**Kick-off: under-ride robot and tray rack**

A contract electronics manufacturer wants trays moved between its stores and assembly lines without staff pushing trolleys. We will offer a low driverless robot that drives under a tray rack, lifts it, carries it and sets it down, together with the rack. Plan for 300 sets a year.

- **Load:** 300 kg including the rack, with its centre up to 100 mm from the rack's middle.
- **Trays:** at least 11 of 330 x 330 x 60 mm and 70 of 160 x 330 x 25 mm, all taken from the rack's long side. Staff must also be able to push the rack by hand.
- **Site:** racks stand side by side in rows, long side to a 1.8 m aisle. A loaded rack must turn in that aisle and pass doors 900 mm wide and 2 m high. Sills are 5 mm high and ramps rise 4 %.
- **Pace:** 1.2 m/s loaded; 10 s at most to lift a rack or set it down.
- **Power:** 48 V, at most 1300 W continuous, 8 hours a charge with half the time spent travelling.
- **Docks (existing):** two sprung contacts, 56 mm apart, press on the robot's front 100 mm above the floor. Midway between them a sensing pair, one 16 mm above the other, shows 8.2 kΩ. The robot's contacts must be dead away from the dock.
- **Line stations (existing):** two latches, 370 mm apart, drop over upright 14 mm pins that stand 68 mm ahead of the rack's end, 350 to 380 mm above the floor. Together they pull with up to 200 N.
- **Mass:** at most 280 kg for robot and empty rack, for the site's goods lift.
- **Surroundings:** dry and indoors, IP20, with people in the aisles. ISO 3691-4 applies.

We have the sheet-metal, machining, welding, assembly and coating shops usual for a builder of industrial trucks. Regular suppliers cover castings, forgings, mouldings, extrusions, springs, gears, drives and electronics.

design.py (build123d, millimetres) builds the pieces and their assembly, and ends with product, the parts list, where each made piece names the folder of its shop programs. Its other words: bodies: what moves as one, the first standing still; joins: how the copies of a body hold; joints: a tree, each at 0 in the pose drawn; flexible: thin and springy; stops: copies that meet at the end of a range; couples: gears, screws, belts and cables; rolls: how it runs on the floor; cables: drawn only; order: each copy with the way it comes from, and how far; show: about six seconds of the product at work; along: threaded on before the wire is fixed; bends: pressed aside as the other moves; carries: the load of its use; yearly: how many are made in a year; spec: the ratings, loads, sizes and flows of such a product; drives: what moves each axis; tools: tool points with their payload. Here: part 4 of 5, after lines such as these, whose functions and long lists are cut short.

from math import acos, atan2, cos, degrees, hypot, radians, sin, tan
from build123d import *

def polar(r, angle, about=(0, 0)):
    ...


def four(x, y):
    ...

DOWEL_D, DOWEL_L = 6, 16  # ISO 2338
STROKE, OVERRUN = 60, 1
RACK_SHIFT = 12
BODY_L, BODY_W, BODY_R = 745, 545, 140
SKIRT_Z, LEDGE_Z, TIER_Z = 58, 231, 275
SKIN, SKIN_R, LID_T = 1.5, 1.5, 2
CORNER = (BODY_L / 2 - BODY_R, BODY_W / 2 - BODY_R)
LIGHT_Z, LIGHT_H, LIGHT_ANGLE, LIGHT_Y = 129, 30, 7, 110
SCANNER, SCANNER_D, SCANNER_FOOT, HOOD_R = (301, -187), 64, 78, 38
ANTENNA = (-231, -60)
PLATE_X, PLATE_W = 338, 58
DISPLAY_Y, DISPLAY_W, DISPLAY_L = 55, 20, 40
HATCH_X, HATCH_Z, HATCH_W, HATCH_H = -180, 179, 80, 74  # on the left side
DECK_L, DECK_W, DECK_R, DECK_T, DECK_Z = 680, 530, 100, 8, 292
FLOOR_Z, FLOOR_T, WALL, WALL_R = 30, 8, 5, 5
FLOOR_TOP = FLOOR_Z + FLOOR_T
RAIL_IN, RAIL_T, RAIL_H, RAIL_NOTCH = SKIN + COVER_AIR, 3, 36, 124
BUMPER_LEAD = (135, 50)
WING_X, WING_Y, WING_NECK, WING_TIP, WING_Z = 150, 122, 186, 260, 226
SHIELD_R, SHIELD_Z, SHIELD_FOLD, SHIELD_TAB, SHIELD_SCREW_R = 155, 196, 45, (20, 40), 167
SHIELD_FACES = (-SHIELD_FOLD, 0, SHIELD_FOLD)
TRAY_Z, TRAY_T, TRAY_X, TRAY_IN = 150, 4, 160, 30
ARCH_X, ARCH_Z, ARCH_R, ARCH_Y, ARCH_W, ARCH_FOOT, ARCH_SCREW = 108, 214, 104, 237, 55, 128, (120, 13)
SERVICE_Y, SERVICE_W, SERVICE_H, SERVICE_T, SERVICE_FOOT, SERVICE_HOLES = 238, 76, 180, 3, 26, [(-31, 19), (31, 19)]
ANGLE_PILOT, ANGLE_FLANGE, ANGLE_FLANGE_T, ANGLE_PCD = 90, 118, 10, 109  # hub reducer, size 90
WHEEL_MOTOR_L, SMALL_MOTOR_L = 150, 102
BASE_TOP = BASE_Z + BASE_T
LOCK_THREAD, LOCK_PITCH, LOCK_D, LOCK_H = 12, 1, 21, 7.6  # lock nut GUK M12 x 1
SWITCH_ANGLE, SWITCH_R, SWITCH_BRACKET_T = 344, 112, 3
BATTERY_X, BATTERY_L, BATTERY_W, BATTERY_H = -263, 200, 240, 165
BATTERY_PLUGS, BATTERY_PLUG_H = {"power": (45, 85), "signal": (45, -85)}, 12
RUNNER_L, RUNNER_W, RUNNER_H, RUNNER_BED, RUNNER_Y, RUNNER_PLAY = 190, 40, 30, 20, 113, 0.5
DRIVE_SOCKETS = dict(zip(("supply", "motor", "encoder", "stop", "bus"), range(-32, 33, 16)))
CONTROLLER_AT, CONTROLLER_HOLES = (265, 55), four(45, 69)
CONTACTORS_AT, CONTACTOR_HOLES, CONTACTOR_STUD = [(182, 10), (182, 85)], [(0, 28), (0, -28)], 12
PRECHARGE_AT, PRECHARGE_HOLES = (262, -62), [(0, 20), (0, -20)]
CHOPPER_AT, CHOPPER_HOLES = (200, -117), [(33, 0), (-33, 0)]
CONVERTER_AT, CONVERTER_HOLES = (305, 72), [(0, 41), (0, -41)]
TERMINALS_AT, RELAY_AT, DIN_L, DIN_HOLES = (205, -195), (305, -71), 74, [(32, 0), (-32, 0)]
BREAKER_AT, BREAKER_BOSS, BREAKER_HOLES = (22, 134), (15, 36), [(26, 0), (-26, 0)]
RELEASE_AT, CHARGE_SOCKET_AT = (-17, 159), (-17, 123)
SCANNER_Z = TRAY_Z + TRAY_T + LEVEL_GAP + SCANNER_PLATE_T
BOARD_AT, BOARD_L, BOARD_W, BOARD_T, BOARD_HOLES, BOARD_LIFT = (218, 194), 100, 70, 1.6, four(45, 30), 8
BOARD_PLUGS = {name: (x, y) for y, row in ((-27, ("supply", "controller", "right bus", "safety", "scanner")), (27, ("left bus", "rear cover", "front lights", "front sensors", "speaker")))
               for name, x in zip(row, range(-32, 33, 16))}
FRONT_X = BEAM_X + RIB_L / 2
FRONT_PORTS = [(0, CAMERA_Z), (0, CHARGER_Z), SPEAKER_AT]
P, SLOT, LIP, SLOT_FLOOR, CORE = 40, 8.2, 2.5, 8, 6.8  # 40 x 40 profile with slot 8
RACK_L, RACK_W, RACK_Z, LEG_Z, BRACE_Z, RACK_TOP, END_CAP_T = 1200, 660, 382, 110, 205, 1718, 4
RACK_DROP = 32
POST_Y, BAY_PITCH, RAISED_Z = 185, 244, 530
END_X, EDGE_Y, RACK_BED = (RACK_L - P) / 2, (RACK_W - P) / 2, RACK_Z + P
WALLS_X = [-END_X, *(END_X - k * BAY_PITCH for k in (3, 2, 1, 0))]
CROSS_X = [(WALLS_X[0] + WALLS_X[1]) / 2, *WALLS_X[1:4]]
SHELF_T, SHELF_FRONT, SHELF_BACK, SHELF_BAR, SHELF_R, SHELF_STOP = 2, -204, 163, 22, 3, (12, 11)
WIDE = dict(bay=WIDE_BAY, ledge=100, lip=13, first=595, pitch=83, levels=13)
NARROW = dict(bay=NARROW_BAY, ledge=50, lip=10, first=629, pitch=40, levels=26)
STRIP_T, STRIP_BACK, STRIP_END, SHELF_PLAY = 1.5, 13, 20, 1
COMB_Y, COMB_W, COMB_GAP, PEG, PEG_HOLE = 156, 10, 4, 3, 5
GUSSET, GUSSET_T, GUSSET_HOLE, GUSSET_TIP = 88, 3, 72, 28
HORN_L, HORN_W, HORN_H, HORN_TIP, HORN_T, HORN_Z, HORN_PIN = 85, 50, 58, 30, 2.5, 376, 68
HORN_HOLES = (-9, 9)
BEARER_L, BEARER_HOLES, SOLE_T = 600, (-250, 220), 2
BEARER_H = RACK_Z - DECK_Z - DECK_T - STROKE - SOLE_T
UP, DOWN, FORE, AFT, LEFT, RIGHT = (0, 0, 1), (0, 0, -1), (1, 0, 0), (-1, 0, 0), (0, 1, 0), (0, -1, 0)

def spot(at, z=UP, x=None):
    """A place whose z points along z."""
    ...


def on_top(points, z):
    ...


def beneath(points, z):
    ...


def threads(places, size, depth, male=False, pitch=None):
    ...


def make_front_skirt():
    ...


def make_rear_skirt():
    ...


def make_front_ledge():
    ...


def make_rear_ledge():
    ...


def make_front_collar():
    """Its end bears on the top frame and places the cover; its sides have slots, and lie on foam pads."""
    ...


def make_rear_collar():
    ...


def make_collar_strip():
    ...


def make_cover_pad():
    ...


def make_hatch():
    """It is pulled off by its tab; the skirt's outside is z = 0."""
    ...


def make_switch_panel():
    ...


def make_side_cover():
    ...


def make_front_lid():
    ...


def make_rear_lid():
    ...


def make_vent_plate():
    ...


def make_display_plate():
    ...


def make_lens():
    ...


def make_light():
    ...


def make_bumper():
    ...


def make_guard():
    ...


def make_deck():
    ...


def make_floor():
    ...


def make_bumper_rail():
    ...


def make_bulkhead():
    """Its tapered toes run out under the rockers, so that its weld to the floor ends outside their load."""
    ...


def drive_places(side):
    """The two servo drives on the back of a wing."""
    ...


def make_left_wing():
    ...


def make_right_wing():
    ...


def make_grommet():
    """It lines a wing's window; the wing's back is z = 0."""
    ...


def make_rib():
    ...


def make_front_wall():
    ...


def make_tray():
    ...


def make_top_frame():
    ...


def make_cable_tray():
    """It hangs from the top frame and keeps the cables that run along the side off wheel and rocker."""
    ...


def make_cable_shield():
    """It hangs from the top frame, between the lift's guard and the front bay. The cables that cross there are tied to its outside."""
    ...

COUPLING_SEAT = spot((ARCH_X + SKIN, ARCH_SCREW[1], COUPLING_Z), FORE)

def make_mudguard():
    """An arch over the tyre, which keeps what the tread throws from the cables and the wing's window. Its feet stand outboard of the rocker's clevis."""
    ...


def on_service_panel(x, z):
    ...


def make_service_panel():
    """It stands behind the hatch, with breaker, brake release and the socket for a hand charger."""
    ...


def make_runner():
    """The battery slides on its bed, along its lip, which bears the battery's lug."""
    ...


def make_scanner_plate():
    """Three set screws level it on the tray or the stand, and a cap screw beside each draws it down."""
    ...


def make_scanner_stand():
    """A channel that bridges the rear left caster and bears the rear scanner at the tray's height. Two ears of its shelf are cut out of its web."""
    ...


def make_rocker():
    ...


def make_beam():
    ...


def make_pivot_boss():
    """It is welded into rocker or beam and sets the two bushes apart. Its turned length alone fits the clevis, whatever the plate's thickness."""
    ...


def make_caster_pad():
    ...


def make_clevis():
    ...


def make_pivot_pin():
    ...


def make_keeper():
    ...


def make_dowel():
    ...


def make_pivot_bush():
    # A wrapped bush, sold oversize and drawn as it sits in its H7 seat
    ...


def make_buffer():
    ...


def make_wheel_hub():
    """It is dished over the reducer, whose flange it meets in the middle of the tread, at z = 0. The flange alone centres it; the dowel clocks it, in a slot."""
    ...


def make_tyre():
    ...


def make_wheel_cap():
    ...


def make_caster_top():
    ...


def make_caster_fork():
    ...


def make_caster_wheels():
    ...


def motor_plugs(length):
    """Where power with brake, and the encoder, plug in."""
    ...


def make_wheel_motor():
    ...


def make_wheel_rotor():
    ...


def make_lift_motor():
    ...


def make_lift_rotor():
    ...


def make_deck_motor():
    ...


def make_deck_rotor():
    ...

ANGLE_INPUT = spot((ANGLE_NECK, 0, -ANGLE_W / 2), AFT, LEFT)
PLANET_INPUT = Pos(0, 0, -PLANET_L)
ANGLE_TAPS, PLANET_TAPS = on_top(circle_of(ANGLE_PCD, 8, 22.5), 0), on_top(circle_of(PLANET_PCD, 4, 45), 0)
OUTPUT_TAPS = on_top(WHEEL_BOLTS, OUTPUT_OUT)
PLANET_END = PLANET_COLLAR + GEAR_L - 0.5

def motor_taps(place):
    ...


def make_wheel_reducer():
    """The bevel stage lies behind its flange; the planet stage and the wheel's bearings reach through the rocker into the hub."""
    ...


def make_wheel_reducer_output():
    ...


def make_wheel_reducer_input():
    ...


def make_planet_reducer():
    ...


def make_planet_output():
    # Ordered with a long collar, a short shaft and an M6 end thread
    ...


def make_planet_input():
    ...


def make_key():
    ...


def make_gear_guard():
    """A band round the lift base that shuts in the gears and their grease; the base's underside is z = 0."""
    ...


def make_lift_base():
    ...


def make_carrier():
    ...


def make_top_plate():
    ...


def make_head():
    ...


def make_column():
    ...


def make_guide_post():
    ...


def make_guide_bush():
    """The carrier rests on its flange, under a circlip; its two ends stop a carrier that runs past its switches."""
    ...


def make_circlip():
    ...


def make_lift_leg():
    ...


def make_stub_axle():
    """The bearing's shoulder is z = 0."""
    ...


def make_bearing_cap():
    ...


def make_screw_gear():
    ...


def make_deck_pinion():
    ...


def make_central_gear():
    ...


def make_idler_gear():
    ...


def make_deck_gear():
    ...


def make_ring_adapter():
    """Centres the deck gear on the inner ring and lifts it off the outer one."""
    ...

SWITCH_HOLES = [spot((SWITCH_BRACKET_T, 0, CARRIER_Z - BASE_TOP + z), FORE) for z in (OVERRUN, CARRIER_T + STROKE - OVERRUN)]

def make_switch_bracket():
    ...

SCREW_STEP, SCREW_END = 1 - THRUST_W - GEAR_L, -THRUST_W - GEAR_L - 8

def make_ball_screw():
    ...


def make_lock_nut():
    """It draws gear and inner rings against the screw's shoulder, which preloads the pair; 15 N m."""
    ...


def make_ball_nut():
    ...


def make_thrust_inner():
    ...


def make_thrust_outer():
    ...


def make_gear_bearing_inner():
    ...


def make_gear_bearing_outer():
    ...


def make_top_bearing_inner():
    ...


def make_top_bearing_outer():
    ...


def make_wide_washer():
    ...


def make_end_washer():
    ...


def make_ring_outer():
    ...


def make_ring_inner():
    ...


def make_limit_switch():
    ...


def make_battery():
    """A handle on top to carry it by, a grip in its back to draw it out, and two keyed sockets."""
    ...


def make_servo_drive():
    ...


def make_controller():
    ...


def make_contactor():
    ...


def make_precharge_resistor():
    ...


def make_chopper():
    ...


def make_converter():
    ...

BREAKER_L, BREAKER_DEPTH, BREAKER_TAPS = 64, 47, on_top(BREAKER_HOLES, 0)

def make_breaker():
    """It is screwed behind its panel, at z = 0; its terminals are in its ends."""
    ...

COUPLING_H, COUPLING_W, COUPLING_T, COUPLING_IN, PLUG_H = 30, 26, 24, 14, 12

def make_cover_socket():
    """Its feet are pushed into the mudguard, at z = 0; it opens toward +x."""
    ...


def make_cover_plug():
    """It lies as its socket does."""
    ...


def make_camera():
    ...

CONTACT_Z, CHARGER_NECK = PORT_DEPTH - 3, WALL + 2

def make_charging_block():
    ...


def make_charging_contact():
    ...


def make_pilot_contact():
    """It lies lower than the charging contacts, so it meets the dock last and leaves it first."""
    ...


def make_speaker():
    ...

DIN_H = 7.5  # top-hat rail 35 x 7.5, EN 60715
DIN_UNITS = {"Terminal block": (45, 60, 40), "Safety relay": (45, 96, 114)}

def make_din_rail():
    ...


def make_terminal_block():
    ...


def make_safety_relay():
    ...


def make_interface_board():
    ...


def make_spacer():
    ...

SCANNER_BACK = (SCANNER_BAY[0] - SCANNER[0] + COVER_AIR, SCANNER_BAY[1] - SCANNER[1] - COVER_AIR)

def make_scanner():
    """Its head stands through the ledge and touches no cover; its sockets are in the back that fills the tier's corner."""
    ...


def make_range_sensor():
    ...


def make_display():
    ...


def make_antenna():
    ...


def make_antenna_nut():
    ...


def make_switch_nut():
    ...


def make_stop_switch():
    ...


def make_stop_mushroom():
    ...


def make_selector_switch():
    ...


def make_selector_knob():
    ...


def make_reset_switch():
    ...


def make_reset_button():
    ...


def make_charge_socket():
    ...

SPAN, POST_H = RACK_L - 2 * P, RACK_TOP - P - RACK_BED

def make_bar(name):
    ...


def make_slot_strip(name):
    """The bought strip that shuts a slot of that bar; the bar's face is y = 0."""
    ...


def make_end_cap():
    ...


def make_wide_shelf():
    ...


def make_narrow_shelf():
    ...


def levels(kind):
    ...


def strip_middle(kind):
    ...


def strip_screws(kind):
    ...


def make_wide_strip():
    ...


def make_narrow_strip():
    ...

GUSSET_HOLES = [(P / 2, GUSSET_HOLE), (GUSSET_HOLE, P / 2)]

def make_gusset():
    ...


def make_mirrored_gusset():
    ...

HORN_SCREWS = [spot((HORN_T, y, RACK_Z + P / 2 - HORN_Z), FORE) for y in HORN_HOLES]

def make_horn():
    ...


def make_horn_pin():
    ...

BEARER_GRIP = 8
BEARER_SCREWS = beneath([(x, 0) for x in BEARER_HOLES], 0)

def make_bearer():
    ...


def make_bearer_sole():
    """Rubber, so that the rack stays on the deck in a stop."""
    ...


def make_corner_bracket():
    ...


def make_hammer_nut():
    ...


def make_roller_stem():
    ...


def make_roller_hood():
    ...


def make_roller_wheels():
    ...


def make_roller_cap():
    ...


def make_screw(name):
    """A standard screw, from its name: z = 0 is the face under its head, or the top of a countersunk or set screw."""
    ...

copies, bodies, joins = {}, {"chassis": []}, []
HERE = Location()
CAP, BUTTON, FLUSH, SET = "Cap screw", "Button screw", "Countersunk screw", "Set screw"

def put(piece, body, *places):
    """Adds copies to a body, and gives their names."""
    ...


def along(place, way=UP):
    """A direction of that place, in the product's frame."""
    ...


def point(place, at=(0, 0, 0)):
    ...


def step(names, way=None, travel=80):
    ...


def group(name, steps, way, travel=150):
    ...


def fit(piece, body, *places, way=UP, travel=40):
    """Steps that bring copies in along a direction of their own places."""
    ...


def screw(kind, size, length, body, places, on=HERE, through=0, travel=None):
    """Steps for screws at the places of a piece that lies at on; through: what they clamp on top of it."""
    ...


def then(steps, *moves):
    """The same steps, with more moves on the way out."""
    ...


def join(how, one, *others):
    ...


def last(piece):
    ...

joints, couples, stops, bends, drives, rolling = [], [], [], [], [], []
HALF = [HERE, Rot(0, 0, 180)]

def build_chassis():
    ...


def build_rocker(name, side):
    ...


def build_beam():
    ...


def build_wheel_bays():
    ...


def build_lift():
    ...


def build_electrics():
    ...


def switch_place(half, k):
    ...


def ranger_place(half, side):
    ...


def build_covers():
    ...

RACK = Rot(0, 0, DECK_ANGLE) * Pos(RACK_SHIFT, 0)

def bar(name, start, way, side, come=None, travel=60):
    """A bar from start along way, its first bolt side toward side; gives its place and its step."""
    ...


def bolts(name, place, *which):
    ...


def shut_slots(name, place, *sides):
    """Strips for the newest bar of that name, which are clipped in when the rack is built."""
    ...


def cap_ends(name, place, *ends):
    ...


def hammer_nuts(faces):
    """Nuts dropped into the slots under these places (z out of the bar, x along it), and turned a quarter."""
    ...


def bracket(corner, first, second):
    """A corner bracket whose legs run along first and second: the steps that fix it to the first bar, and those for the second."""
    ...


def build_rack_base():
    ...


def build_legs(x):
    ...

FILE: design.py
def build_wall(k):
    """One of the five frames that part the bays, with its comb strips."""
    x, raised, outer = WALLS_X[k], k == 2, k in (0, 4)
    tie_z, high = RACK_TOP - P / 2, RAISED_Z + P / 2
    tie, first = bar("Tie", (x, P / 2 - POST_Y, tie_z), LEFT, UP)
    steps = [first]
    for y in (-1, 1):
        name, foot, side = "Plain post", RACK_BED, FORE
        if outer:
            name, side = "Corner post", (x / END_X, 0, 0)
        elif raised:
            name, foot, side = ("Short post", high, FORE) if y < 0 else ("Drilled post", RACK_BED, LEFT)
        elif y < 0:
            name, side = "Drilled post", (k - 2, 0, 0)
        fixed, nuts, screws_ = bracket((x, y * (POST_Y - P / 2), tie_z - P / 2), DOWN, (0, -y, 0))
        posts[k, y], first = bar(name, (x, y * POST_Y, foot), UP, side)
        if y < 0:
            shut_slots(name, posts[k, y], 180 + 90 * side[0])
        if outer:
            cap_ends(name, posts[k, y], 1)
        steps += nuts + group(f"post {k + 1} {'front' if y < 0 else 'rear'}", [first, *fixed], along(RACK, (0, y, 0)), 60) + screws_
    if raised:
        low_tie, first = bar("Tie", (x, P / 2 - POST_Y, RAISED_Z), LEFT, DOWN)
        fixed, nuts, screws_ = bracket((x, P / 2 - POST_Y, high), LEFT, UP)
        steps += nuts + group("low tie", [first, *fixed], along(RACK, FORE), 60) + bolts("Drilled post", posts[k, 1]) + screws_
        rail, first = bar("Raised rail", (WALLS_X[1] + P / 2, -POST_Y, RAISED_Z), FORE, UP, DOWN)
        steps += [first, *bolts("Raised rail", rail)]
        shut_slots("Raised rail", rail, 90)
    steps += [bar("Short post" if raised else "Plain post", (x, 0, high if raised else RACK_BED), UP, FORE, FORE)[1], *bolts("Tie", tie)]
    if raised:
        steps += bolts("Tie", low_tie)
    for side in [s for s in (-1, 1) if 0 <= k + s < len(WALLS_X)]:
        piece, kind = ("Wide strip", WIDE) if min(k, k + side) == 0 else ("Narrow strip", NARROW)
        for y in (-1, 1):
            faces = [RACK * spot((x + side * P / 2, y * POST_Y, z), (side, 0, 0)) for z in strip_screws(kind)]
            place = RACK * spot((x + side * P / 2, y * POST_Y, strip_middle(kind)), (side, 0, 0), (0, -y, 0))
            steps += [*hammer_nuts(faces), step(put(piece, "rack", place), along(RACK, (side, 0, 0)), 20), *screw(BUTTON, 6, 12, "rack", faces, through=STRIP_T)]
            combs.setdefault(max(k, k + side), []).append(last(piece))
    steps = group(f"rack wall {k + 1}", steps, along(RACK, FORE), 60)
    if outer:
        return steps + then(bolts(*beds[x], 2, 3, 4), along(RACK, (100 * x / END_X, 0, 0)))
    return steps + bolts(*beds[x], *((0,) if raised else (0, 1, 2)))


def build_rack():
    steps = build_rack_base() + build_legs(-1) + build_legs(1) + [s for k in range(len(WALLS_X)) for s in build_wall(k)]
    steps += then(bolts("Drilled post", posts[1, -1]) + bolts("Drilled post", posts[3, -1]), along(RACK, (0, -200, 0)))
    for y in (-1, 1):
        place, first = bar("Top rail", (-SPAN / 2, y * POST_Y, RACK_TOP - P / 2), FORE, (0, y, 0), UP)
        if y < 0:
            steps.append(first)
            rails = [place]
        else:
            steps += [first, bar("Tie", (CROSS_X[0], P / 2 - POST_Y, RACK_TOP - P / 2), LEFT, UP, UP)[1]]
            steps += [s for rail in (*rails, place) for s in bolts("Top rail", rail)]
    steps += [s for k in (0, 4) for y in (-1, 1) for s in bolts("Corner post", posts[k, y])]
    for turn, (x, y) in zip((180, 270, 0, 90), four(RACK_L / 2, RACK_W / 2)):
        place = RACK * Pos(x, y, RACK_BED) * Rot(0, 0, turn)
        steps += hammer_nuts([place * Pos(*GUSSET_HOLES[0]) * Rot(0, 0, 90), place * Pos(*GUSSET_HOLES[1])])
        trim.extend(fit("Mirrored gusset" if turn % 180 else "Gusset", "rack", place) + screw(CAP, 6, 12, "rack", on_top(GUSSET_HOLES, GUSSET_T), place))
    for y in (-POST_Y, POST_Y):
        horn, bearer = RACK * Pos(RACK_L / 2, y, HORN_Z), RACK * Pos(-RACK_SHIFT, y, RACK_Z - BEARER_H)
        steps += hammer_nuts([horn * spot((0, at, RACK_Z + P / 2 - HORN_Z), FORE, LEFT) for at in HORN_HOLES])
        steps += fit("Horn", "rack", horn, way=FORE) + screw(CAP, 6, 12, "rack", HORN_SCREWS, horn)
        steps += fit("Horn pin", "rack", horn * Pos(HORN_PIN, 0, HORN_T), travel=60) + screw(CAP, 6, 20, "rack", beneath([(HORN_PIN, 0)], 0), horn)
        steps += hammer_nuts([bearer * p * Pos(0, 0, -BEARER_H) for p in BEARER_SCREWS]) + fit("Bearer", "rack", bearer, way=DOWN)
        steps += screw(CAP, 6, 16, "rack", BEARER_SCREWS, bearer, BEARER_GRIP - BEARER_H, 40) + fit("Bearer sole", "rack", bearer * Pos(0, 0, -SOLE_T), way=DOWN)
        join("glue", last("Bearer sole"), last("Bearer"))
    for k in range(1, len(WALLS_X)):
        piece, kind = ("Wide shelf", WIDE) if k == 1 else ("Narrow shelf", NARROW)
        places = [RACK * Pos((WALLS_X[k - 1] + WALLS_X[k]) / 2, 0, z) for z in levels(kind)]
        shelves = put(piece, "rack", *places)
        steps += then([step(shelves, UP, PEG + 1)], along(RACK, (0, SHELF_FRONT - POST_Y, 0)))  # each slides in from the front by itself
        joins.extend([shelf_, comb, "rests"] for shelf_ in shelves for comb in combs[k])
    # The rack has no guide: it stands on the deck by weight and friction, and stays on its casters as the deck sinks away
    joints.append({"name": "rack", "type": "slide", "on": "deck", "moves": "rack", "at": [0, 0, DECK_Z + DECK_T + STROKE], "axis": UP, "range": [0, STROKE - RACK_DROP], "loose": True})
    return group("rack", steps, UP, 350) + trim


motors, beds, posts, combs, trim = {}, {}, {}, {}, []
TRAY_TOP = TRAY_Z + TRAY_T
FRONT_WALL = spot((FRONT_X, 0, 0), FORE, LEFT)
DRIVES = [Pos(WING_X, 0) * p for side in (1, -1) for p in drive_places(side)]
SWITCH_BRACKET = Rot(0, 0, SWITCH_ANGLE) * Pos(SWITCH_R, 0, BASE_TOP)
BATTERY, BOARD = Pos(BATTERY_X, 0, FLOOR_TOP + RUNNER_BED), Pos(*BOARD_AT, TRAY_TOP + BOARD_LIFT)
CONTROLLER, PRECHARGE, CHOPPER, *CONTACTORS = on_top((CONTROLLER_AT, PRECHARGE_AT, CHOPPER_AT, *CONTACTORS_AT), TRAY_TOP)
CONVERTER, RELAY = on_top((CONVERTER_AT, RELAY_AT), FLOOR_TOP)
TERMINALS = Pos(*TERMINALS_AT, TRAY_TOP) * Rot(0, 0, 90)
CAMERA, CHARGER, SPEAKER = (FRONT_WALL * Pos(*at, WALL) for at in FRONT_PORTS)
SCANNERS, DISPLAY = [half * Pos(*SCANNER, SCANNER_Z) for half in HALF], Pos(-PLATE_X, DISPLAY_Y, LEDGE_Z)
SERVICE = Pos(HATCH_X, SERVICE_Y, FLOOR_TOP)
RELEASE, CHARGE_SOCKET = (SERVICE * on_service_panel(*at) for at in (RELEASE_AT, CHARGE_SOCKET_AT))
BREAKER = SERVICE * on_service_panel(*BREAKER_AT) * Pos(0, 0, -SERVICE_T)
COUPLINGS = [half * Pos(0, ARCH_Y) * COUPLING_SEAT for half in HALF]

order = (build_chassis() + build_rocker("left", 1) + build_rocker("right", -1) + build_beam() + build_wheel_bays() + build_lift()
         + build_electrics() + build_covers() + build_rack())


# Electrics
# 48 V, 50 A from the battery -> 40 A breaker behind the hatch -> main contactor -> fused terminal block -> four servo drives (wheels 10 A each, 30 A peak; lift and deck 5 A, 15 A peak).
# A 100 ohm resistor across that contactor keeps the drives' capacitors charged; the chopper burns what braking feeds in above 62 V (500 J a stop). The selector wakes the BMS.
# 48 V, 30 A from the charging plate -> charge contactor -> breaker -> battery. The safety relay closes that contactor only while the two pilot contacts read the dock's 8k2,
# the controller asks for charge and the wheels stand. The pilots open before the pads part, so the pads are dead outside the dock and never break a current.
# A hand charger plugs in behind the hatch, on the breaker's load side; it also feeds the converter when the battery is flat.
# 24 V, 5 A from the converter (fed behind the breaker) -> the safety relay's outputs, and the interface board, which fuses controller, relay, both scanners and the drives' logic.
# 5 V, 1 A from the board's regulator -> its microcontroller, the range sensors and the speaker. The board switches the four lights. The camera hangs on the controller's USB.
# Each motor has one cable for power and brake and one for its encoder, to its own drive: wheels below, lift above on the left wing, deck above on the right.
# The limit switches go to the lift's drive. Lift and deck have absolute encoders, so their places are known at switch-on.
# Stop circuit, in two channels: each scanner's OSSD pair, both stop buttons, both bumpers and the reset button go to the safety relay. A stop cable runs from it to every drive,
# with the stop signal, both STO channels, the only 24 V that the brakes have, and the encoder's signals, by which the relay chooses the scanners' fields.
# At a stop the drives brake at 0.9 m/s2 (0.5 in reverse): 1.7 s and 1.25 m from 1.5 m/s. The lighter tyre needs a friction of 0.3 to 0.6, as the load lies.
# Once the wheels stand, or after 2 s, the relay cuts STO, the four brakes' supply and both contactors, whose mirror contacts it reads before a reset.
# The two scanners, at opposite corners, see all round. Their field reaches 2.4 m ahead of the rack at 1.5 m/s, and 0.5 m behind it in reverse, where the relay allows 0.3 m/s.
# Lift and deck move only at rest, with both fields clear to 1 m from the deck's axis; the rack's legs are blanked. Each scanner also has Ethernet to the controller.
# The controller starts and turns a loaded robot at 0.5 m/s2, for a load whose centre lies within 120 of the deck's axis.
# The brake release opens the stop circuit and feeds both wheel brakes past the relay's outputs, on a core of the stop cables.
# Each end cover's leads are taped along its inside and meet in one plug, which is reached with the side cover off.
# Cables that pass the lift's guard are tied to the far side of the shield or to the side trays, or go through the wings' windows.
# The other plugs, and the ties that hold the cables to shield, trays, windows and rockers, aren't drawn
cables = []
RED, BLACK, GREY, ORANGE, GREEN, YELLOW = (colour + " rubber" for colour in ("red", "black", "grey", "orange", "green", "yellow"))


def wire(d, finish, first, *way, start="chassis", moving=1):
    """A cable from one socket along corners, each rounded, to another; the first corners (moving) ride on the body start."""
    corners, through = [Vector(p) for p in (*first, *way[:-1], *way[-1][::-1])], []
    legs = [b - a for a, b in zip(corners, corners[1:])]
    for k, at in enumerate(corners):
        body = start if k < moving else "chassis"
        if 0 < k < len(legs):
            a, b = legs[k - 1], legs[k]
            cut = max(3.4 * d * tan(radians(a.get_angle(b)) / 2), d)
            points = [(at - a.normalized() * cut, a), (at + b.normalized() * cut, b)]
        else:
            points = [(at, legs[min(k, len(legs) - 1)])]
        for p, heading in points:
            if not through or (p - Vector(through[-1][1])).length > 0.5:
                through.append([body, [round(v, 1) for v in p], [round(v, 3) for v in heading.normalized()]])
    cables.append({"d": d, "finish": finish, "through": through})


def lead_out(place, at, way, length):
    """A socket, and the corner that lies a length out from it."""
    return point(place, at), point(place * Pos(*at), Vector(way) * length)


def at_top(place, x, y, z, length):
    return lead_out(place, (x, y, z), UP, length)


def at_back(place, x, y, z, length):
    return lead_out(place, (x, y, -z), DOWN, length)


def at_drive(side, level, socket, y, length):
    return at_top(DRIVES[level + 1 - side], DRIVE_SOCKETS[socket], side * y, 38, length)


def at_motor(name, plug, length):
    return lead_out(motors[name], motor_plugs(WHEEL_MOTOR_L if "wheel" in name else SMALL_MOTOR_L)[plug], FORE, length)


def at_battery(plug, x, y, length):
    return at_top(BATTERY * Pos(*BATTERY_PLUGS[plug]), x, y, BATTERY_H + BATTERY_PLUG_H, length)


def at_breaker(end, depth, length):
    """Its upper end (1) takes the battery, its lower (-1) the loads."""
    return lead_out(BREAKER, (end * BREAKER_L / 2, 0, -depth), (end, 0, 0), length)


def at_contactor(k, stud, x, length):
    """A stud of the main (0) or charge (1) contactor; stud 0 is the plug of coil and mirror contact."""
    return at_top(CONTACTORS[k], x, stud * CONTACTOR_STUD, 60 if stud else 56, length)


def at_terminals(x, y, length):
    h = DIN_UNITS["Terminal block"][2]
    return at_top(TERMINALS, x, y, h + DIN_H if abs(y) < 22 else h - 10, length)


def at_terminals_end(x, z, length):
    return lead_out(TERMINALS, (x, DIN_UNITS["Terminal block"][1] / 2, z), LEFT, length)


def at_relay(x, y, length):
    h = DIN_UNITS["Safety relay"][2]
    return at_top(RELAY, x, y, h + DIN_H if abs(y) < 22 else h - 10, length)


def at_board(name, length):
    return at_board_pins(name, 0, length)


def at_board_pins(name, x, length):
    return at_top(BOARD * Pos(x, 0), *BOARD_PLUGS[name], BOARD_T, length)


def at_scanner(end, x, z, length):
    return lead_out(SCANNERS[end], (x, SCANNER_BACK[1], z), LEFT, length)


COUPLING_WAYS = [(y, z) for z in (5, 12, 19) for y in (-8, 0, 8)]


def at_socket(end, way, length):
    return lead_out(COUPLINGS[end], (-COUPLING_H / 2, *COUPLING_WAYS[way]), AFT, length)


def at_plug(end, way, length):
    return lead_out(COUPLINGS[end], (COUPLING_H / 2 + PLUG_H, *COUPLING_WAYS[way]), FORE, length)


def at_switch(end, k, length):
    return at_back(switch_place(HALF[end], k), 0, 0, 40, length)


def at_light(end, side, angle, z, length):
    x, y = polar(BODY_R - SKIN - 3, angle, CORNER)
    return lead_out(HALF[end], (x, side * y, LIGHT_Z + z), (*polar(-1, side * angle), 0), length)


def at_ranger(end, side, length):
    return at_back(ranger_place(HALF[end], side), 0, 0, 12, length)


def at_bumper(end, length):
    return lead_out(HERE, ((1 - 2 * end) * BUMPER_LEAD[0], RAIL_IN - BODY_W / 2, BUMPER_LEAD[1]), LEFT, length)


def on_shield(d, z, first, last):
    """The corners of a cable that is tied along the shield's outside, from one angle about the lift's axis to another."""
    folds = sorted((a for a in (-SHIELD_FOLD / 2, SHIELD_FOLD / 2) if min(first, last) < a < max(first, last)), reverse=first > last)
    off_face = lambda a: radians(min(abs(a - face) for face in SHIELD_FACES))
    return [(*polar((SHIELD_R + SKIN + 0.75 * d) / cos(off_face(a)), a), z) for a in (first, *folds, last)]


# Battery and charging: cores of 6 mm2; 2.5 mm2 from the hand charger's socket and to the converter
wire(5, RED, at_battery("power", 8, 6, 28), at_breaker(1, 30, 12))
wire(5, RED, at_breaker(-1, 14, 17), (-126, 224, 123), (-114, 202, 216), (65, 200, 214), (165, 196, 209), (178, 130, 228), at_contactor(1, -1, -7, 18))
wire(5, RED, at_contactor(1, -1, 7, 17), at_contactor(0, 1, 7, 17))
wire(5, RED, at_contactor(0, -1, -7, 20), (235, -36, 224), (237, -109, 221), at_terminals(16, 14, 31))
wire(5, BLACK, at_battery("power", 8, -6, 32), (-146, -197, 216), (103, -205, 225), (152, -214, 208), at_terminals(-8, 14, 28))
wire(5, RED, at_back(CHARGER, 5, 0, CHARGER_NECK, 19), (336, 67, 197), at_contactor(1, 1, 0, 22))
wire(5, BLACK, at_back(CHARGER, -5, 0, CHARGER_NECK, 20), (332, -10, 156), at_terminals(16, -14, 24))
wire(4, RED, at_back(CHARGE_SOCKET, 0, 4, 40, 22), (-219, 196, 137), (-196, 214, 137), at_breaker(-1, 25, 22))
wire(4, BLACK, at_back(CHARGE_SOCKET, 0, -4, 40, 16), (-231, 190, 166), (-224, 107, 244), at_battery("power", -6, -6, 20))
wire(4, RED, at_contactor(0, 1, 0, 20), (327, 63, 207), at_top(CONVERTER, 24, -24, 40, 22))
wire(4, BLACK, at_terminals(18, -26, 17), (338, -23, 159), (333, 54, 95), at_top(CONVERTER, 24, -12, 40, 4))
wire(2.5, RED, at_contactor(0, 1, -8, 12), at_top(PRECHARGE, 0, 9, 19, 13))
wire(2.5, RED, at_contactor(0, -1, 8, 12), at_top(PRECHARGE, 0, -9, 19, 18))

# Drives' and chopper's supply: 2 x 2.5 mm2
wire(6.5, GREY, at_terminals(16, 0, 29), at_top(CHOPPER, 0, 0, 43, 17))
wire(6.5, GREY, at_terminals_end(-16, 10, 12), (105, -181, 128), at_drive(-1, 0, "supply", 10, 32))
wire(6.5, GREY, at_terminals_end(-12, 24, 10), (95, -181, 180), at_drive(-1, 1, "supply", -12, 32))
wire(6.5, GREY, at_terminals(4, 6, 35), *on_shield(6.5, 209, -32, 37), (102, 138, 188), at_drive(1, 0, "supply", -10, 29))
wire(6.5, GREY, at_terminals(10, -8, 41), *on_shield(6.5, 216, -32, 42), at_drive(1, 1, "supply", 10, 41))

# Motors with their brakes, encoders and limit switches
wire(8, ORANGE, at_motor("left wheel", 0, 32), (-123, 196, 215), (66, 196, 180), at_drive(1, 0, "motor", 2, 22), start="left rocker", moving=2)
wire(4, GREEN, at_motor("left wheel", 1, 15), (-130, 194, 225), (65, 194, 192), at_drive(1, 0, "encoder", -10, 10), start="left rocker", moving=2)
wire(8, ORANGE, at_motor("right wheel", 0, 40), (-117, -206, 202), (-61, -195, 211), (75, -197, 205), at_drive(-1, 0, "motor", 2, 25), start="right rocker", moving=2)
wire(4, GREEN, at_motor("right wheel", 1, 15), (-128, -206, 225), (57, -194, 186), at_drive(-1, 0, "encoder", -10, 9), start="right rocker", moving=2)
wire(5, ORANGE, at_motor("lift", 0, 26), (237, 10, 223), *on_shield(5, 223, 28, 45), at_drive(1, 1, "motor", 8, 42))
wire(4, GREEN, at_motor("lift", 1, 14), (253, -25, 255), *on_shield(4, 229, 28, 48), at_drive(1, 1, "encoder", 14, 17))
wire(5, ORANGE, at_motor("deck", 0, 17), (-132, -115, 250), (-50, -183, 196), (44, -183, 194), at_drive(-1, 1, "motor", 0, 9), start="carrier", moving=3)
wire(4, GREEN, at_motor("deck", 1, 26), (-140, -122, 250), (-50, -184, 204), (44, -184, 204), at_drive(-1, 1, "encoder", 0, 5), start="carrier", moving=3)
wire(3, BLACK, at_top(SWITCH_BRACKET * SWITCH_HOLES[0], 0, 0, 26, 12), *on_shield(3, 199, 12, 26), (104, 143, 179), at_drive(1, 1, "encoder", -6, 12))
wire(3, BLACK, at_top(SWITCH_BRACKET * SWITCH_HOLES[1], 0, 0, 26, 29), *on_shield(3, 203, -4, 28), (92, 136, 178), at_drive(1, 1, "encoder", -14, 30))

# 24 V, buses and data
wire(4, GREY, at_top(CONVERTER, 24, 24, 40, 4), (329, 64, 163), (329, 121, 163), at_board("supply", 19))
wire(4, GREY, at_top(CONVERTER, 24, 12, 40, 10), (341, -12, 163), at_relay(15, 40, 9))
wire(4, GREY, at_board("controller", 31), at_top(CONTROLLER, -36, 42, 50, 20))
wire(3, GREY, at_board("safety", 9), (234, 127, 200), (293, -11, 200), at_relay(5, 36, 3))
wire(3, GREY, at_board_pins("scanner", 3, 38), at_scanner(0, -33, 62, 3))
wire(3, GREY, at_board_pins("scanner", -3, 9), (150, 198, 188), (58, 202, 185), (-113, 203, 189), (-161, 203, 223), (-234, 148, 231), at_scanner(1, -33, 66, 16))
wire(2.5, BLACK, at_board("speaker", 19), (318, 150, 162), at_back(SPEAKER, 0, 0, 0, 6))
wire(4, GREY, at_board("left bus", 13), (100, 177, 208), at_drive(1, 1, "bus", 12, 16))
wire(4, GREY, at_board("right bus", 47), *on_shield(4, 246, 18, -48), at_drive(-1, 1, "bus", 13, 18))
wire(4, GREY, at_drive(1, 1, "bus", -4, 38), at_drive(1, 0, "bus", -4, 15))
wire(4, GREY, at_drive(-1, 1, "bus", -5, 29), at_drive(-1, 0, "bus", -5, 29))
wire(4, GREEN, at_scanner(0, -22, 62, 159), at_top(CONTROLLER, 0, -42, 50, 5))
wire(4, GREEN, at_scanner(1, -22, 72, 21), (-226, 151, 234), (-190, 170, 224), (-113, 202, 194), (58, 203, 189), (170, 202, 197), (275, 135, 220), at_top(CONTROLLER, 36, 42, 50, 13))
wire(3, BLACK, at_back(CAMERA, 0, 0, 0, 6), (324, 13, 210), at_top(CONTROLLER, 36, -42, 50, 15))
wire(3, BLACK, at_back(Pos(*ANTENNA, TIER_Z + LID_T), 0, 0, 12, 10), (-189, 166, 242), (-109, 202, 204), (58, 202, 200), (170, 198, 205), at_top(CONTROLLER, 0, 42, 50, 14))
wire(3, GREY, at_battery("signal", 6, 8, 15), (-139, -195, 205), (64, -195, 178), *on_shield(3, 223, -51, -10), at_top(CONTROLLER, -36, -42, 50, 23))

# Stop circuit: scanners, drives with their brakes, contactors, bumpers, brake release
wire(4, YELLOW, at_scanner(0, -22, 30, 7), at_relay(-5, -40, 17))
wire(4, YELLOW, at_scanner(1, -22, 82, 20), (-221, 151, 240), (-180, 172, 225), (-111, 203, 198), (58, 202, 196), (168, 195, 200), (215, 135, 226), (297, 10, 234), at_relay(15, 14, 30))
wire(5, YELLOW, at_relay(-15, 14, 20), (215, 5, 249), *on_shield(5, 235, 28, 48), at_drive(1, 1, "stop", 13, 35))
wire(5, YELLOW, at_relay(-15, -14, 12), (204, -97, 221), *on_shield(5, 229, -40, -48), at_drive(-1, 1, "stop", 13, 26))
wire(5, YELLOW, at_drive(1, 1, "stop", 2, 26), at_drive(1, 0, "stop", 4, 31))
wire(5, YELLOW, at_drive(-1, 1, "stop", 6, 11), (87, -149, 185), at_drive(-1, 0, "stop", 13, 16))
wire(3, YELLOW, at_relay(-15, 0, 17), at_contactor(0, 0, 12, 15))
wire(3, YELLOW, at_relay(-5, 14, 6), (263, 3, 207), at_contactor(1, 0, 12, 12))
wire(3, YELLOW, at_bumper(0, 7), (146, -219, 155), (179, -171, 194), at_relay(-15, -40, 20))
wire(3, YELLOW, at_bumper(1, 8), (-153, -200, 179), (165, -201, 208), (193, -164, 221), at_relay(5, -40, 10))
wire(4, YELLOW, at_back(RELEASE, 0, 0, 40, 17), (-144, 198, 220), (58, 201, 221), (172, 203, 208), (222, 138, 225), (303, 22, 221), at_relay(5, 14, 11))

# Docking: the pilot contacts, and the controller's request to charge
wire(3, YELLOW, at_back(CHARGER, 0, 8, CHARGER_NECK, 15), (337, -10, 173), at_relay(15, 0, 16))
wire(3, GREY, at_top(CONTROLLER, 36, 0, 50, 12), (313, -10, 206), at_relay(5, 0, 19))

# To the covers' sockets
wire(4, YELLOW, at_socket(0, 6, 17), (144, 230, 45), (144, 210, 171), (238, 117, 205), at_relay(-5, 40, 63))
wire(3, BLACK, at_socket(0, 4, 12), (142, 252, 53), (145, 244, 153), at_board("front lights", 14))
wire(3, BLACK, at_socket(0, 5, 7), (141, 240, 47), (146, 238, 161), at_board("front sensors", 20))
wire(3, YELLOW, at_socket(1, 8, 13), (-164, -236, 58), (-125, -200, 178), (143, -204, 202), (212, -153, 206), at_relay(-5, -14, 8))
wire(4, BLACK, at_socket(1, 7, 15), (-162, -231, 50), (-137, -203, 184), (51, -203, 213), *on_shield(4, 241, -58, 7), (175, 130, 209), at_board("rear cover", 10))
wire(3, GREY, at_socket(1, 6, 12), (-144, -253, 49), (-212, -176, 217), at_battery("signal", 6, -8, 15))

# Inside the front cover, and the rear one
wire(3, YELLOW, at_plug(0, 0, 7), (127, 265, 117), (210, 265, 225), (210, 220, 225), at_switch(0, 0, 10))
wire(3, YELLOW, at_plug(0, 1, 6), (123, 265, 122), (157, 265, 226), (168, 220, 223), at_switch(0, 1, 10))
wire(3, BLACK, at_plug(0, 4, 7), (142, 264, 121), (229, 259, 137), at_light(0, 1, 80, 12, 9))
wire(3, BLACK, at_light(0, 1, 20, 12, 12), (365, 163, 218), (365, -68, 218), (365, -150, 156), at_light(0, -1, 20, 12, 13))
wire(3, BLACK, at_plug(0, 8, 10), (148, 268, 116), at_ranger(0, 1, 15))
wire(3, BLACK, at_plug(0, 6, 8), (137, 266, 124), (273, 263, 224), (309, 187, 224), (346, -208, 224), (259, -265, 224), (212, -265, 121), at_ranger(0, -1, 15))
wire(3, YELLOW, at_plug(1, 0, 6), (-127, -265, 119), (-208, -265, 224), (-218, -220, 228), at_switch(1, 0, 10))
wire(3, GREY, at_plug(1, 1, 6), (-124, -265, 122), (-152, -264, 222), (-168, -224, 224), at_switch(1, 1, 15))
wire(3, BLACK, at_plug(1, 4, 9), (-134, -266, 118), (-229, -266, 141), at_light(1, 1, 80, 12, 15))
wire(3, BLACK, at_light(1, 1, 20, 12, 13), (-366, -148, 154), (-366, 152, 154), at_light(1, -1, 20, 12, 15))
wire(3, BLACK, at_plug(1, 8, 13), (-160, -240, 109), at_ranger(1, 1, 8))
wire(3, BLACK, at_plug(1, 6, 10), (-140, -264, 115), (-268, -264, 99), (-332, -225, 99), (-366, -160, 99), (-366, 154, 77), (-345, 207, 77), (-298, 251, 77), (-245, 267, 77),
     at_ranger(1, -1, 15))

wire(3, BLACK, at_plug(1, 2, 8), (-117, -267, 121), (-143, -267, 223), (-309, -192, 225), (-328, -1, 226), lead_out(DISPLAY, (0, -DISPLAY_L / 2 - 5, -4), RIGHT, 3))


def placed(piece, shape):
    return [place * shape for place in copies[piece]]


def made(name, material, finish):
    return {"folder": name.lower().replace(" ", "_"), "material": material, "finish": finish}


def bought(what, finish, material, grams, thread_list=None):
    return {"bought": what, "finish": finish, "material": material, "grams": grams, **({"threads": thread_list} if thread_list else {})}


CASTER = "twin-wheel swivel caster 65 mm with top plate, 200 kg"
ROLLER = "twin-wheel swivel caster 63 mm with die-cast body and brake, M10 stem, 125 kg"
WHEEL_SERVO = "servo motor 48 V 400 W, 1.27 N m, 3000 rpm, with 24 V brake and 2500-line encoder"
SMALL_SERVO = "servo motor 48 V 200 W, 0.64 N m, 3000 rpm, short type, with 24 V brake and multi-turn absolute encoder"
ANGLE_REDUCER = "right-angle hub reducer 16:1 for AGV wheels, size 90: 2:1 bevel and 8:1 planetary stage, ISO 9409-1-50 output with lip seal, keyed hollow input"
PLANET_REDUCER = "two-stage planetary reducer 20:1, size 60, sealed, keyed hollow input"
BALL_SCREW = "ball screw 20 x 5 with flange nut, wipers and machined ends"
THRUST_BEARING = "paired angular contact bearing 7202 B DB, 40 degrees, light preload, sealed, 15 x 35 x 22"
ROLLER_RING = "crossed roller slewing bearing RU124X, 80 x 165 x 22, sealed"
CHARGE_PLATE = "two-pole charging contact plate 60 V 40 A with two pilot contacts"
STOP_BUTTON = "emergency stop button 22 mm, 2 NC, 24 V 3 A"
SELECTOR = "selector switch 22 mm, on and off, 60 V 3 A"
RELEASE_SWITCH = "selector switch 22 mm for the brake release, 1 NO and 2 NC, 24 V 3 A"
RESET_BUTTON = "push button 22 mm, 1 NO, 24 V 3 A"

if __name__ == "__main__":
    assembly = Compound(children=[
        *placed("Floor", make_floor()),  # Floor
        *placed("Bulkhead", make_bulkhead()),  # Bulkhead
        *placed("Rib", make_rib()),  # Rib
        *placed("Left wing", make_left_wing()),  # Left wing
        *placed("Right wing", make_right_wing()),  # Right wing
        *placed("Front wall", make_front_wall()),  # Front wall
        *placed("Bumper rail", make_bumper_rail()),  # Bumper rail
        *placed("Grommet", make_grommet()),  # Grommet
        *placed("Servo drive", make_servo_drive()),  # Servo drive
        *placed("Buffer", make_buffer()),  # Buffer
        *placed("Clevis", make_clevis()),  # Clevis
        *placed("Dowel", make_dowel()),  # Dowel
        *placed("Rocker", make_rocker()),  # Rocker
        *placed("Pivot boss", make_pivot_boss()),  # Pivot boss
        *placed("Pivot bush", make_pivot_bush()),  # Pivot bush
        *placed("Caster pad", make_caster_pad()),  # Caster pad
        *placed("Caster top", make_caster_top()),  # Caster top
        *placed("Caster fork", make_caster_fork()),  # Caster fork
        *placed("Caster wheels", make_caster_wheels()),  # Caster wheels
        *placed("Wheel reducer", make_wheel_reducer()),  # Wheel reducer
        *placed("Wheel reducer output", make_wheel_reducer_output()),  # Wheel reducer output
        *placed("Wheel reducer input", make_wheel_reducer_input()),  # Wheel reducer input
        *placed("Wheel motor", make_wheel_motor()),  # Wheel motor
        *placed("Wheel rotor", make_wheel_rotor()),  # Wheel rotor
        *placed("Wheel hub", make_wheel_hub()),  # Wheel hub
        *placed("Tyre", make_tyre()),  # Tyre
        *placed("Wheel cap", make_wheel_cap()),  # Wheel cap
        *placed("Pivot pin", make_pivot_pin()),  # Pivot pin
        *placed("Keeper", make_keeper()),  # Keeper
        *placed("Beam", make_beam()),  # Beam
        *placed("Mudguard", make_mudguard()),  # Mudguard
        *placed("Cover socket", make_cover_socket()),  # Cover socket
        *placed("Lift base", make_lift_base()),  # Lift base
        *placed("Lift leg", make_lift_leg()),  # Lift leg
        *placed("Thrust bearing outer", make_thrust_outer()),  # Thrust bearing outer
        *placed("Thrust bearing inner", make_thrust_inner()),  # Thrust bearing inner
        *placed("Bearing cap", make_bearing_cap()),  # Bearing cap
        *placed("Switch bracket", make_switch_bracket()),  # Switch bracket
        *placed("Limit switch", make_limit_switch()),  # Limit switch
        *placed("Guide post", make_guide_post()),  # Guide post
        *placed("Planet reducer", make_planet_reducer()),  # Planet reducer
        *placed("Planet output", make_planet_output()),  # Planet output
        *placed("Planet input", make_planet_input()),  # Planet input
        *placed("Lift motor", make_lift_motor()),  # Lift motor
        *placed("Lift rotor", make_lift_rotor()),  # Lift rotor
        *placed("Carrier", make_carrier()),  # Carrier
        *placed("Guide bush", make_guide_bush()),  # Guide bush
        *placed("Circlip", make_circlip()),  # Circlip
        *placed("Ball screw", make_ball_screw()),  # Ball screw
        *placed("Ball nut", make_ball_nut()),  # Ball nut
        *placed("Column", make_column()),  # Column
        *placed("Key", make_key()),  # Key
        *placed("Screw gear", make_screw_gear()),  # Screw gear
        *placed("Lock nut", make_lock_nut()),  # Lock nut
        *placed("End washer", make_end_washer()),  # End washer
        *placed("Wide washer", make_wide_washer()),  # Wide washer
        *placed("Top bearing outer", make_top_bearing_outer()),  # Top bearing outer
        *placed("Top bearing inner", make_top_bearing_inner()),  # Top bearing inner
        *placed("Stub axle", make_stub_axle()),  # Stub axle
        *placed("Central gear", make_central_gear()),  # Central gear
        *placed("Gear bearing outer", make_gear_bearing_outer()),  # Gear bearing outer
        *placed("Gear bearing inner", make_gear_bearing_inner()),  # Gear bearing inner
        *placed("Idler gear", make_idler_gear()),  # Idler gear
        *placed("Gear guard", make_gear_guard()),  # Gear guard
        *placed("Top plate", make_top_plate()),  # Top plate
        *placed("Head", make_head()),  # Head
        *placed("Deck motor", make_deck_motor()),  # Deck motor
        *placed("Deck rotor", make_deck_rotor()),  # Deck rotor
        *placed("Deck pinion", make_deck_pinion()),  # Deck pinion
        *placed("Roller ring outer", make_ring_outer()),  # Roller ring outer
        *placed("Roller ring inner", make_ring_inner()),  # Roller ring inner
        *placed("Ring adapter", make_ring_adapter()),  # Ring adapter
        *placed("Deck gear", make_deck_gear()),  # Deck gear
        *placed("Tray", make_tray()),  # Tray
        *placed("Controller", make_controller()),  # Controller
        *placed("Contactor", make_contactor()),  # Contactor
        *placed("Precharge resistor", make_precharge_resistor()),  # Precharge resistor
        *placed("Chopper", make_chopper()),  # Chopper
        *placed("DIN rail", make_din_rail()),  # DIN rail
        *placed("Terminal block", make_terminal_block()),  # Terminal block
        *placed("Breaker", make_breaker()),  # Breaker
        *placed("Converter", make_converter()),  # Converter
        *placed("Safety relay", make_safety_relay()),  # Safety relay
        *placed("Scanner plate", make_scanner_plate()),  # Scanner plate
        *placed("Scanner stand", make_scanner_stand()),  # Scanner stand
        *placed("Spacer", make_spacer()),  # Spacer
        *placed("Interface board", make_interface_board()),  # Interface board
        *placed("Camera", make_camera()),  # Camera
        *placed("Speaker", make_speaker()),  # Speaker
        *placed("Charging contact", make_charging_contact()),  # Charging contact
        *placed("Pilot contact", make_pilot_contact()),  # Pilot contact
        *placed("Charging block", make_charging_block()),  # Charging block
        *placed("Service panel", make_service_panel()),  # Service panel
        *placed("Brake release switch", make_selector_switch()),  # Brake release switch
        *placed("Brake release knob", make_selector_knob()),  # Brake release knob
        *placed("Charge socket", make_charge_socket()),  # Charge socket
        *placed("Runner", make_runner()),  # Runner
        *placed("Battery", make_battery()),  # Battery
        *placed("Guard", make_guard()),  # Guard
        *placed("Top frame", make_top_frame()),  # Top frame
        *placed("Cable tray", make_cable_tray()),  # Cable tray
        *placed("Cable shield", make_cable_shield()),  # Cable shield
        *placed("Front skirt", make_front_skirt()),  # Front skirt
        *placed("Switch panel", make_switch_panel()),  # Switch panel
        *placed("Front ledge", make_front_ledge()),  # Front ledge
        *placed("Front collar", make_front_collar()),  # Front collar
        *placed("Collar strip", make_collar_strip()),  # Collar strip
        *placed("Light", make_light()),  # Light
        *placed("Lens", make_lens()),  # Lens
        *placed("Range sensor", make_range_sensor()),  # Range sensor
        *placed("Stop switch", make_stop_switch()),  # Stop switch
        *placed("Stop mushroom", make_stop_mushroom()),  # Stop mushroom
        *placed("Switch nut", make_switch_nut()),  # Switch nut
        *placed("Reset switch", make_reset_switch()),  # Reset switch
        *placed("Reset button", make_reset_button()),  # Reset button
        *placed("Vent plate", make_vent_plate()),  # Vent plate
        *placed("Cover pad", make_cover_pad()),  # Cover pad
        *placed("Cover plug", make_cover_plug()),  # Cover plug
        *placed("Scanner", make_scanner()),  # Scanner
        *placed("Bumper", make_bumper()),  # Bumper
        *placed("Rear skirt", make_rear_skirt()),  # Rear skirt
        *placed("Rear ledge", make_rear_ledge()),  # Rear ledge
        *placed("Rear collar", make_rear_collar()),  # Rear collar
        *placed("Selector switch", make_selector_switch()),  # Selector switch
        *placed("Selector knob", make_selector_knob()),  # Selector knob
        *placed("Display plate", make_display_plate()),  # Display plate
        *placed("Display", make_display()),  # Display
        *placed("Hatch", make_hatch()),  # Hatch
        *placed("Side cover", make_side_cover()),  # Side cover
        *placed("Front lid", make_front_lid()),  # Front lid
        *placed("Rear lid", make_rear_lid()),  # Rear lid
        *placed("Antenna", make_antenna()),  # Antenna
        *placed("Antenna nut", make_antenna_nut()),  # Antenna nut
        *placed("Deck", make_deck()),  # Deck
        *placed("Side rail", make_bar("Side rail")),  # Side rail
        *placed("Hammer nut", make_hammer_nut()),  # Hammer nut
        *placed("Corner bracket", make_corner_bracket()),  # Corner bracket
        *placed("Cross member", make_bar("Cross member")),  # Cross member
        *placed("Short inner rail", make_bar("Short inner rail")),  # Short inner rail
        *placed("Long inner rail", make_bar("Long inner rail")),  # Long inner rail
        *placed("Outer rail", make_bar("Outer rail")),  # Outer rail
        *placed("Leg brace", make_bar("Leg brace")),  # Leg brace
        *placed("Rack leg", make_bar("Rack leg")),  # Rack leg
        *placed("Roller stem", make_roller_stem()),  # Roller stem
        *placed("Roller hood", make_roller_hood()),  # Roller hood
        *placed("Roller wheels", make_roller_wheels()),  # Roller wheels
        *placed("Roller cap", make_roller_cap()),  # Roller cap
        *placed("Tie", make_bar("Tie")),  # Tie
        *placed("Corner post", make_bar("Corner post")),  # Corner post
        *placed("Plain post", make_bar("Plain post")),  # Plain post
        *placed("Wide strip", make_wide_strip()),  # Wide strip
        *placed("Wide shelf", make_wide_shelf()),  # Wide shelf
        *placed("Drilled post", make_bar("Drilled post")),  # Drilled post
        *placed("Narrow strip", make_narrow_strip()),  # Narrow strip
        *placed("Narrow shelf", make_narrow_shelf()),  # Narrow shelf
        *placed("Short post", make_bar("Short post")),  # Short post
        *placed("Raised rail", make_bar("Raised rail")),  # Raised rail
        *placed("Top rail", make_bar("Top rail")),  # Top rail
        *placed("Gusset", make_gusset()),  # Gusset
        *placed("Mirrored gusset", make_mirrored_gusset()),  # Mirrored gusset
        *placed("Horn", make_horn()),  # Horn
        *placed("Horn pin", make_horn_pin()),  # Horn pin
        *placed("Bearer", make_bearer()),  # Bearer
        *placed("Bearer sole", make_bearer_sole()),  # Bearer sole
        *placed("End cap", make_end_cap()),  # End cap
        *placed("Outer rail strip", make_slot_strip("Outer rail")),  # Outer rail strip
        *placed("Rack leg strip", make_slot_strip("Rack leg")),  # Rack leg strip
        *placed("Corner post strip", make_slot_strip("Corner post")),  # Corner post strip
        *placed("Drilled post strip", make_slot_strip("Drilled post")),  # Drilled post strip
        *placed("Short post strip", make_slot_strip("Short post")),  # Short post strip
        *placed("Raised rail strip", make_slot_strip("Raised rail")),  # Raised rail strip
        *placed("Button screw M3x6", make_screw("ISO7380 M3x6")),  # Button screw M3x6
        *placed("Button screw M3x8", make_screw("ISO7380 M3x8")),  # Button screw M3x8
        *placed("Button screw M4x6", make_screw("ISO7380 M4x6")),  # Button screw M4x6
        *placed("Button screw M4x10", make_screw("ISO7380 M4x10")),  # Button screw M4x10
        *placed("Button screw M4x12", make_screw("ISO7380 M4x12")),  # Button screw M4x12
        *placed("Button screw M5x10", make_screw("ISO7380 M5x10")),  # Button screw M5x10
        *placed("Button screw M6x12", make_screw("ISO7380 M6x12")),  # Button screw M6x12
        *placed("Button screw M6x20", make_screw("ISO7380 M6x20")),  # Button screw M6x20
        *placed("Button screw M6x35", make_screw("ISO7380 M6x35")),  # Button screw M6x35
        *placed("Button screw M8x55", make_screw("ISO7380 M8x55")),  # Button screw M8x55
        *placed("Cap screw M4x8", make_screw("ISO4762 M4x8")),  # Cap screw M4x8
        *placed("Cap screw M4x10", make_screw("ISO4762 M4x10")),  # Cap screw M4x10
        *placed("Cap screw M4x12", make_screw("ISO4762 M4x12")),  # Cap screw M4x12
        *placed("Cap screw M4x16", make_screw("ISO4762 M4x16")),  # Cap screw M4x16
        *placed("Cap screw M5x12", make_screw("ISO4762 M5x12")),  # Cap screw M5x12
        *placed("Cap screw M5x16", make_screw("ISO4762 M5x16")),  # Cap screw M5x16
        *placed("Cap screw M5x20", make_screw("ISO4762 M5x20")),  # Cap screw M5x20
        *placed("Cap screw M5x30", make_screw("ISO4762 M5x30")),  # Cap screw M5x30
        *placed("Cap screw M6x12", make_screw("ISO4762 M6x12")),  # Cap screw M6x12
        *placed("Cap screw M6x16", make_screw("ISO4762 M6x16")),  # Cap screw M6x16
        *placed("Cap screw M6x20", make_screw("ISO4762 M6x20")),  # Cap screw M6x20
        *placed("Cap screw M6x25", make_screw("ISO4762 M6x25")),  # Cap screw M6x25
        *placed("Cap screw M6x35", make_screw("ISO4762 M6x35")),  # Cap screw M6x35
        *placed("Cap screw M6x40", make_screw("ISO4762 M6x40")),  # Cap screw M6x40
        *placed("Cap screw M8x25", make_screw("ISO4762 M8x25")),  # Cap screw M8x25
        *placed("Cap screw M8x40", make_screw("ISO4762 M8x40")),  # Cap screw M8x40
        *placed("Cap screw M8x45", make_screw("ISO4762 M8x45")),  # Cap screw M8x45
        *placed("Countersunk screw M4x12", make_screw("ISO10642 M4x12")),  # Countersunk screw M4x12
        *placed("Countersunk screw M8x20", make_screw("ISO10642 M8x20")),  # Countersunk screw M8x20
        *placed("Set screw M5x12", make_screw("ISO4026 M5x12")),  # Set screw M5x12
    ])

product = {
    "name": "Latent lifting AGV with tray rack",
    "yearly": 300,
    "pieces": {
        "Floor": made("Floor", "mild steel S235", "#2b2b2e paint"),
        "Bulkhead": made("Bulkhead", "mild steel S235", "#2b2b2e paint"),
        "Rib": made("Rib", "mild steel S235", "#2b2b2e paint"),
        "Left wing": made("Left wing", "mild steel S235", "#2b2b2e paint"),
        "Right wing": made("Right wing", "mild steel S235", "#2b2b2e paint"),
        "Front wall": made("Front wall", "mild steel S235", "#2b2b2e paint"),
        "Bumper rail": made("Bumper rail", "mild steel S235", "#2b2b2e paint"),
        "Grommet": bought("rubber grommet for an opening 62 x 70 in 5 mm sheet", "black rubber", "rubber EPDM", 8),
        "Servo drive": bought("servo drive 48 V 15 A, 40 A peak, CANopen, two-channel STO, brake output with a 24 V input of its own, encoder output", "dark grey paint", "aluminium", 320),
        "Buffer": bought("polyurethane buffer 25 x 15, 90 Shore A, with M6 stud", "black rubber", "polyurethane rubber", 14, threads([HERE], 6, 7, True)),
        "Clevis": made("Clevis", "aluminium 6061-T6", "aluminium"),
        "Dowel": {"bought": f"ISO2338 {DOWEL_D}x{DOWEL_L}"},
        "Rocker": made("Rocker", "mild steel S235", "zinc steel"),
        "Pivot boss": made("Pivot boss", "mild steel S235", "zinc steel"),
        "Pivot bush": bought("flanged dry bush 20 x 23 x 21.5, PTFE-lined bronze", "bronze", "phosphor bronze", 21),
        "Caster pad": made("Caster pad", "mild steel S235", "zinc steel"),
        "Caster top": bought(CASTER, "zinc steel", "steel", 420),
        "Caster fork": bought(CASTER, "zinc steel", "steel", 260),
        "Caster wheels": bought(CASTER, "dark grey plastic", "PA6", 320),
        "Wheel reducer": bought(ANGLE_REDUCER, "dark grey paint", "steel", 3400, threads(ANGLE_TAPS, 5, ANGLE_FLANGE_T + 2) + threads(motor_taps(ANGLE_INPUT), 5, 11)),
        "Wheel reducer output": bought(ANGLE_REDUCER, "steel", "steel", 900, threads(OUTPUT_TAPS, 6, 12)),
        "Wheel reducer input": bought(ANGLE_REDUCER, "steel", "steel", 130),
        "Wheel motor": bought(WHEEL_SERVO, "black paint", "aluminium", 1450),
        "Wheel rotor": bought(WHEEL_SERVO, "steel", "steel", 450),
        "Wheel hub": made("Wheel hub", "aluminium 6061-T6", "aluminium"),
        "Tyre": made("Tyre", "rubber", "#2c2c33 rubber"),
        "Wheel cap": made("Wheel cap", "steel DC01", "black paint"),
        "Pivot pin": made("Pivot pin", "steel C45", "steel"),
        "Keeper": made("Keeper", "mild steel S235", "zinc steel"),
        "Beam": made("Beam", "mild steel S235", "zinc steel"),
        "Mudguard": made("Mudguard", "steel DC01", "zinc steel"),
        "Cover socket": bought("keyed 20-pole socket 60 V 5 A with two push-in feet", "black plastic", "PA6", 20),
        "Lift base": made("Lift base", "aluminium 6061-T6", "aluminium"),
        "Lift leg": made("Lift leg", "free-cutting steel 11SMnPb30", "blackened steel"),
        "Thrust bearing outer": bought(THRUST_BEARING, "steel", "steel", 50),
        "Thrust bearing inner": bought(THRUST_BEARING, "steel", "steel", 40),
        "Bearing cap": made("Bearing cap", "mild steel S235", "zinc steel"),
        "Switch bracket": made("Switch bracket", "mild steel S235", "zinc steel"),
        "Limit switch": bought("inductive proximity switch M12, 4 mm range on all metals, 24 V PNP, with lock nut and lead", "nickel", "brass", 25, threads([HERE], 12, 11.5, True, 1)),
        "Guide post": made("Guide post", "hardened shaft steel", "steel"),
        "Planet reducer": bought(PLANET_REDUCER, "aluminium", "steel", 900, threads(PLANET_TAPS, 5, 12) + threads(motor_taps(PLANET_INPUT), 5, 11)),
        "Planet output": bought(PLANET_REDUCER, "steel", "steel", 170, threads(on_top([(0, 0)], PLANET_END), 6, 14)),
        "Planet input": bought(PLANET_REDUCER, "steel", "steel", 80),
        "Lift motor": bought(SMALL_SERVO, "black paint", "aluminium", 900),
        "Lift rotor": bought(SMALL_SERVO, "steel", "steel", 300),
        "Carrier": made("Carrier", "aluminium 6061-T6", "aluminium"),
        "Guide bush": made("Guide bush", "phosphor bronze", "bronze"),
        "Circlip": {**bought("circlip DIN 471 28 x 1.5", "blackened steel", "spring steel", 3), "flexible": True},
        "Ball screw": bought(BALL_SCREW, "steel", "steel", 360, threads([Pos(0, 0, SCREW_STEP)], LOCK_THREAD, SCREW_STEP - SCREW_END, True, LOCK_PITCH)),
        "Ball nut": bought(BALL_SCREW, "steel", "steel", 280),
        "Column": made("Column", "aluminium 6061-T6", "aluminium"),
        "Key": bought("parallel key DIN 6885 A 5 x 5 x 16", "steel", "steel", 3),
        "Screw gear": made("Screw gear", "steel C45", "blackened steel"),
        "Lock nut": bought("self-locking slotted lock nut GUK M12 x 1", "zinc steel", "steel", 10, threads([Pos(0, 0, LOCK_H)], LOCK_THREAD, LOCK_H, False, LOCK_PITCH)),
        "End washer": bought("hardened washer DIN 6340 6.4 x 17 x 3", "blackened steel", "steel", 5),
        "Wide washer": bought("washer DIN 9021 6.4 x 18", "zinc steel", "steel", 3),
        "Top bearing outer": {"bought": "BEARING 6001"},
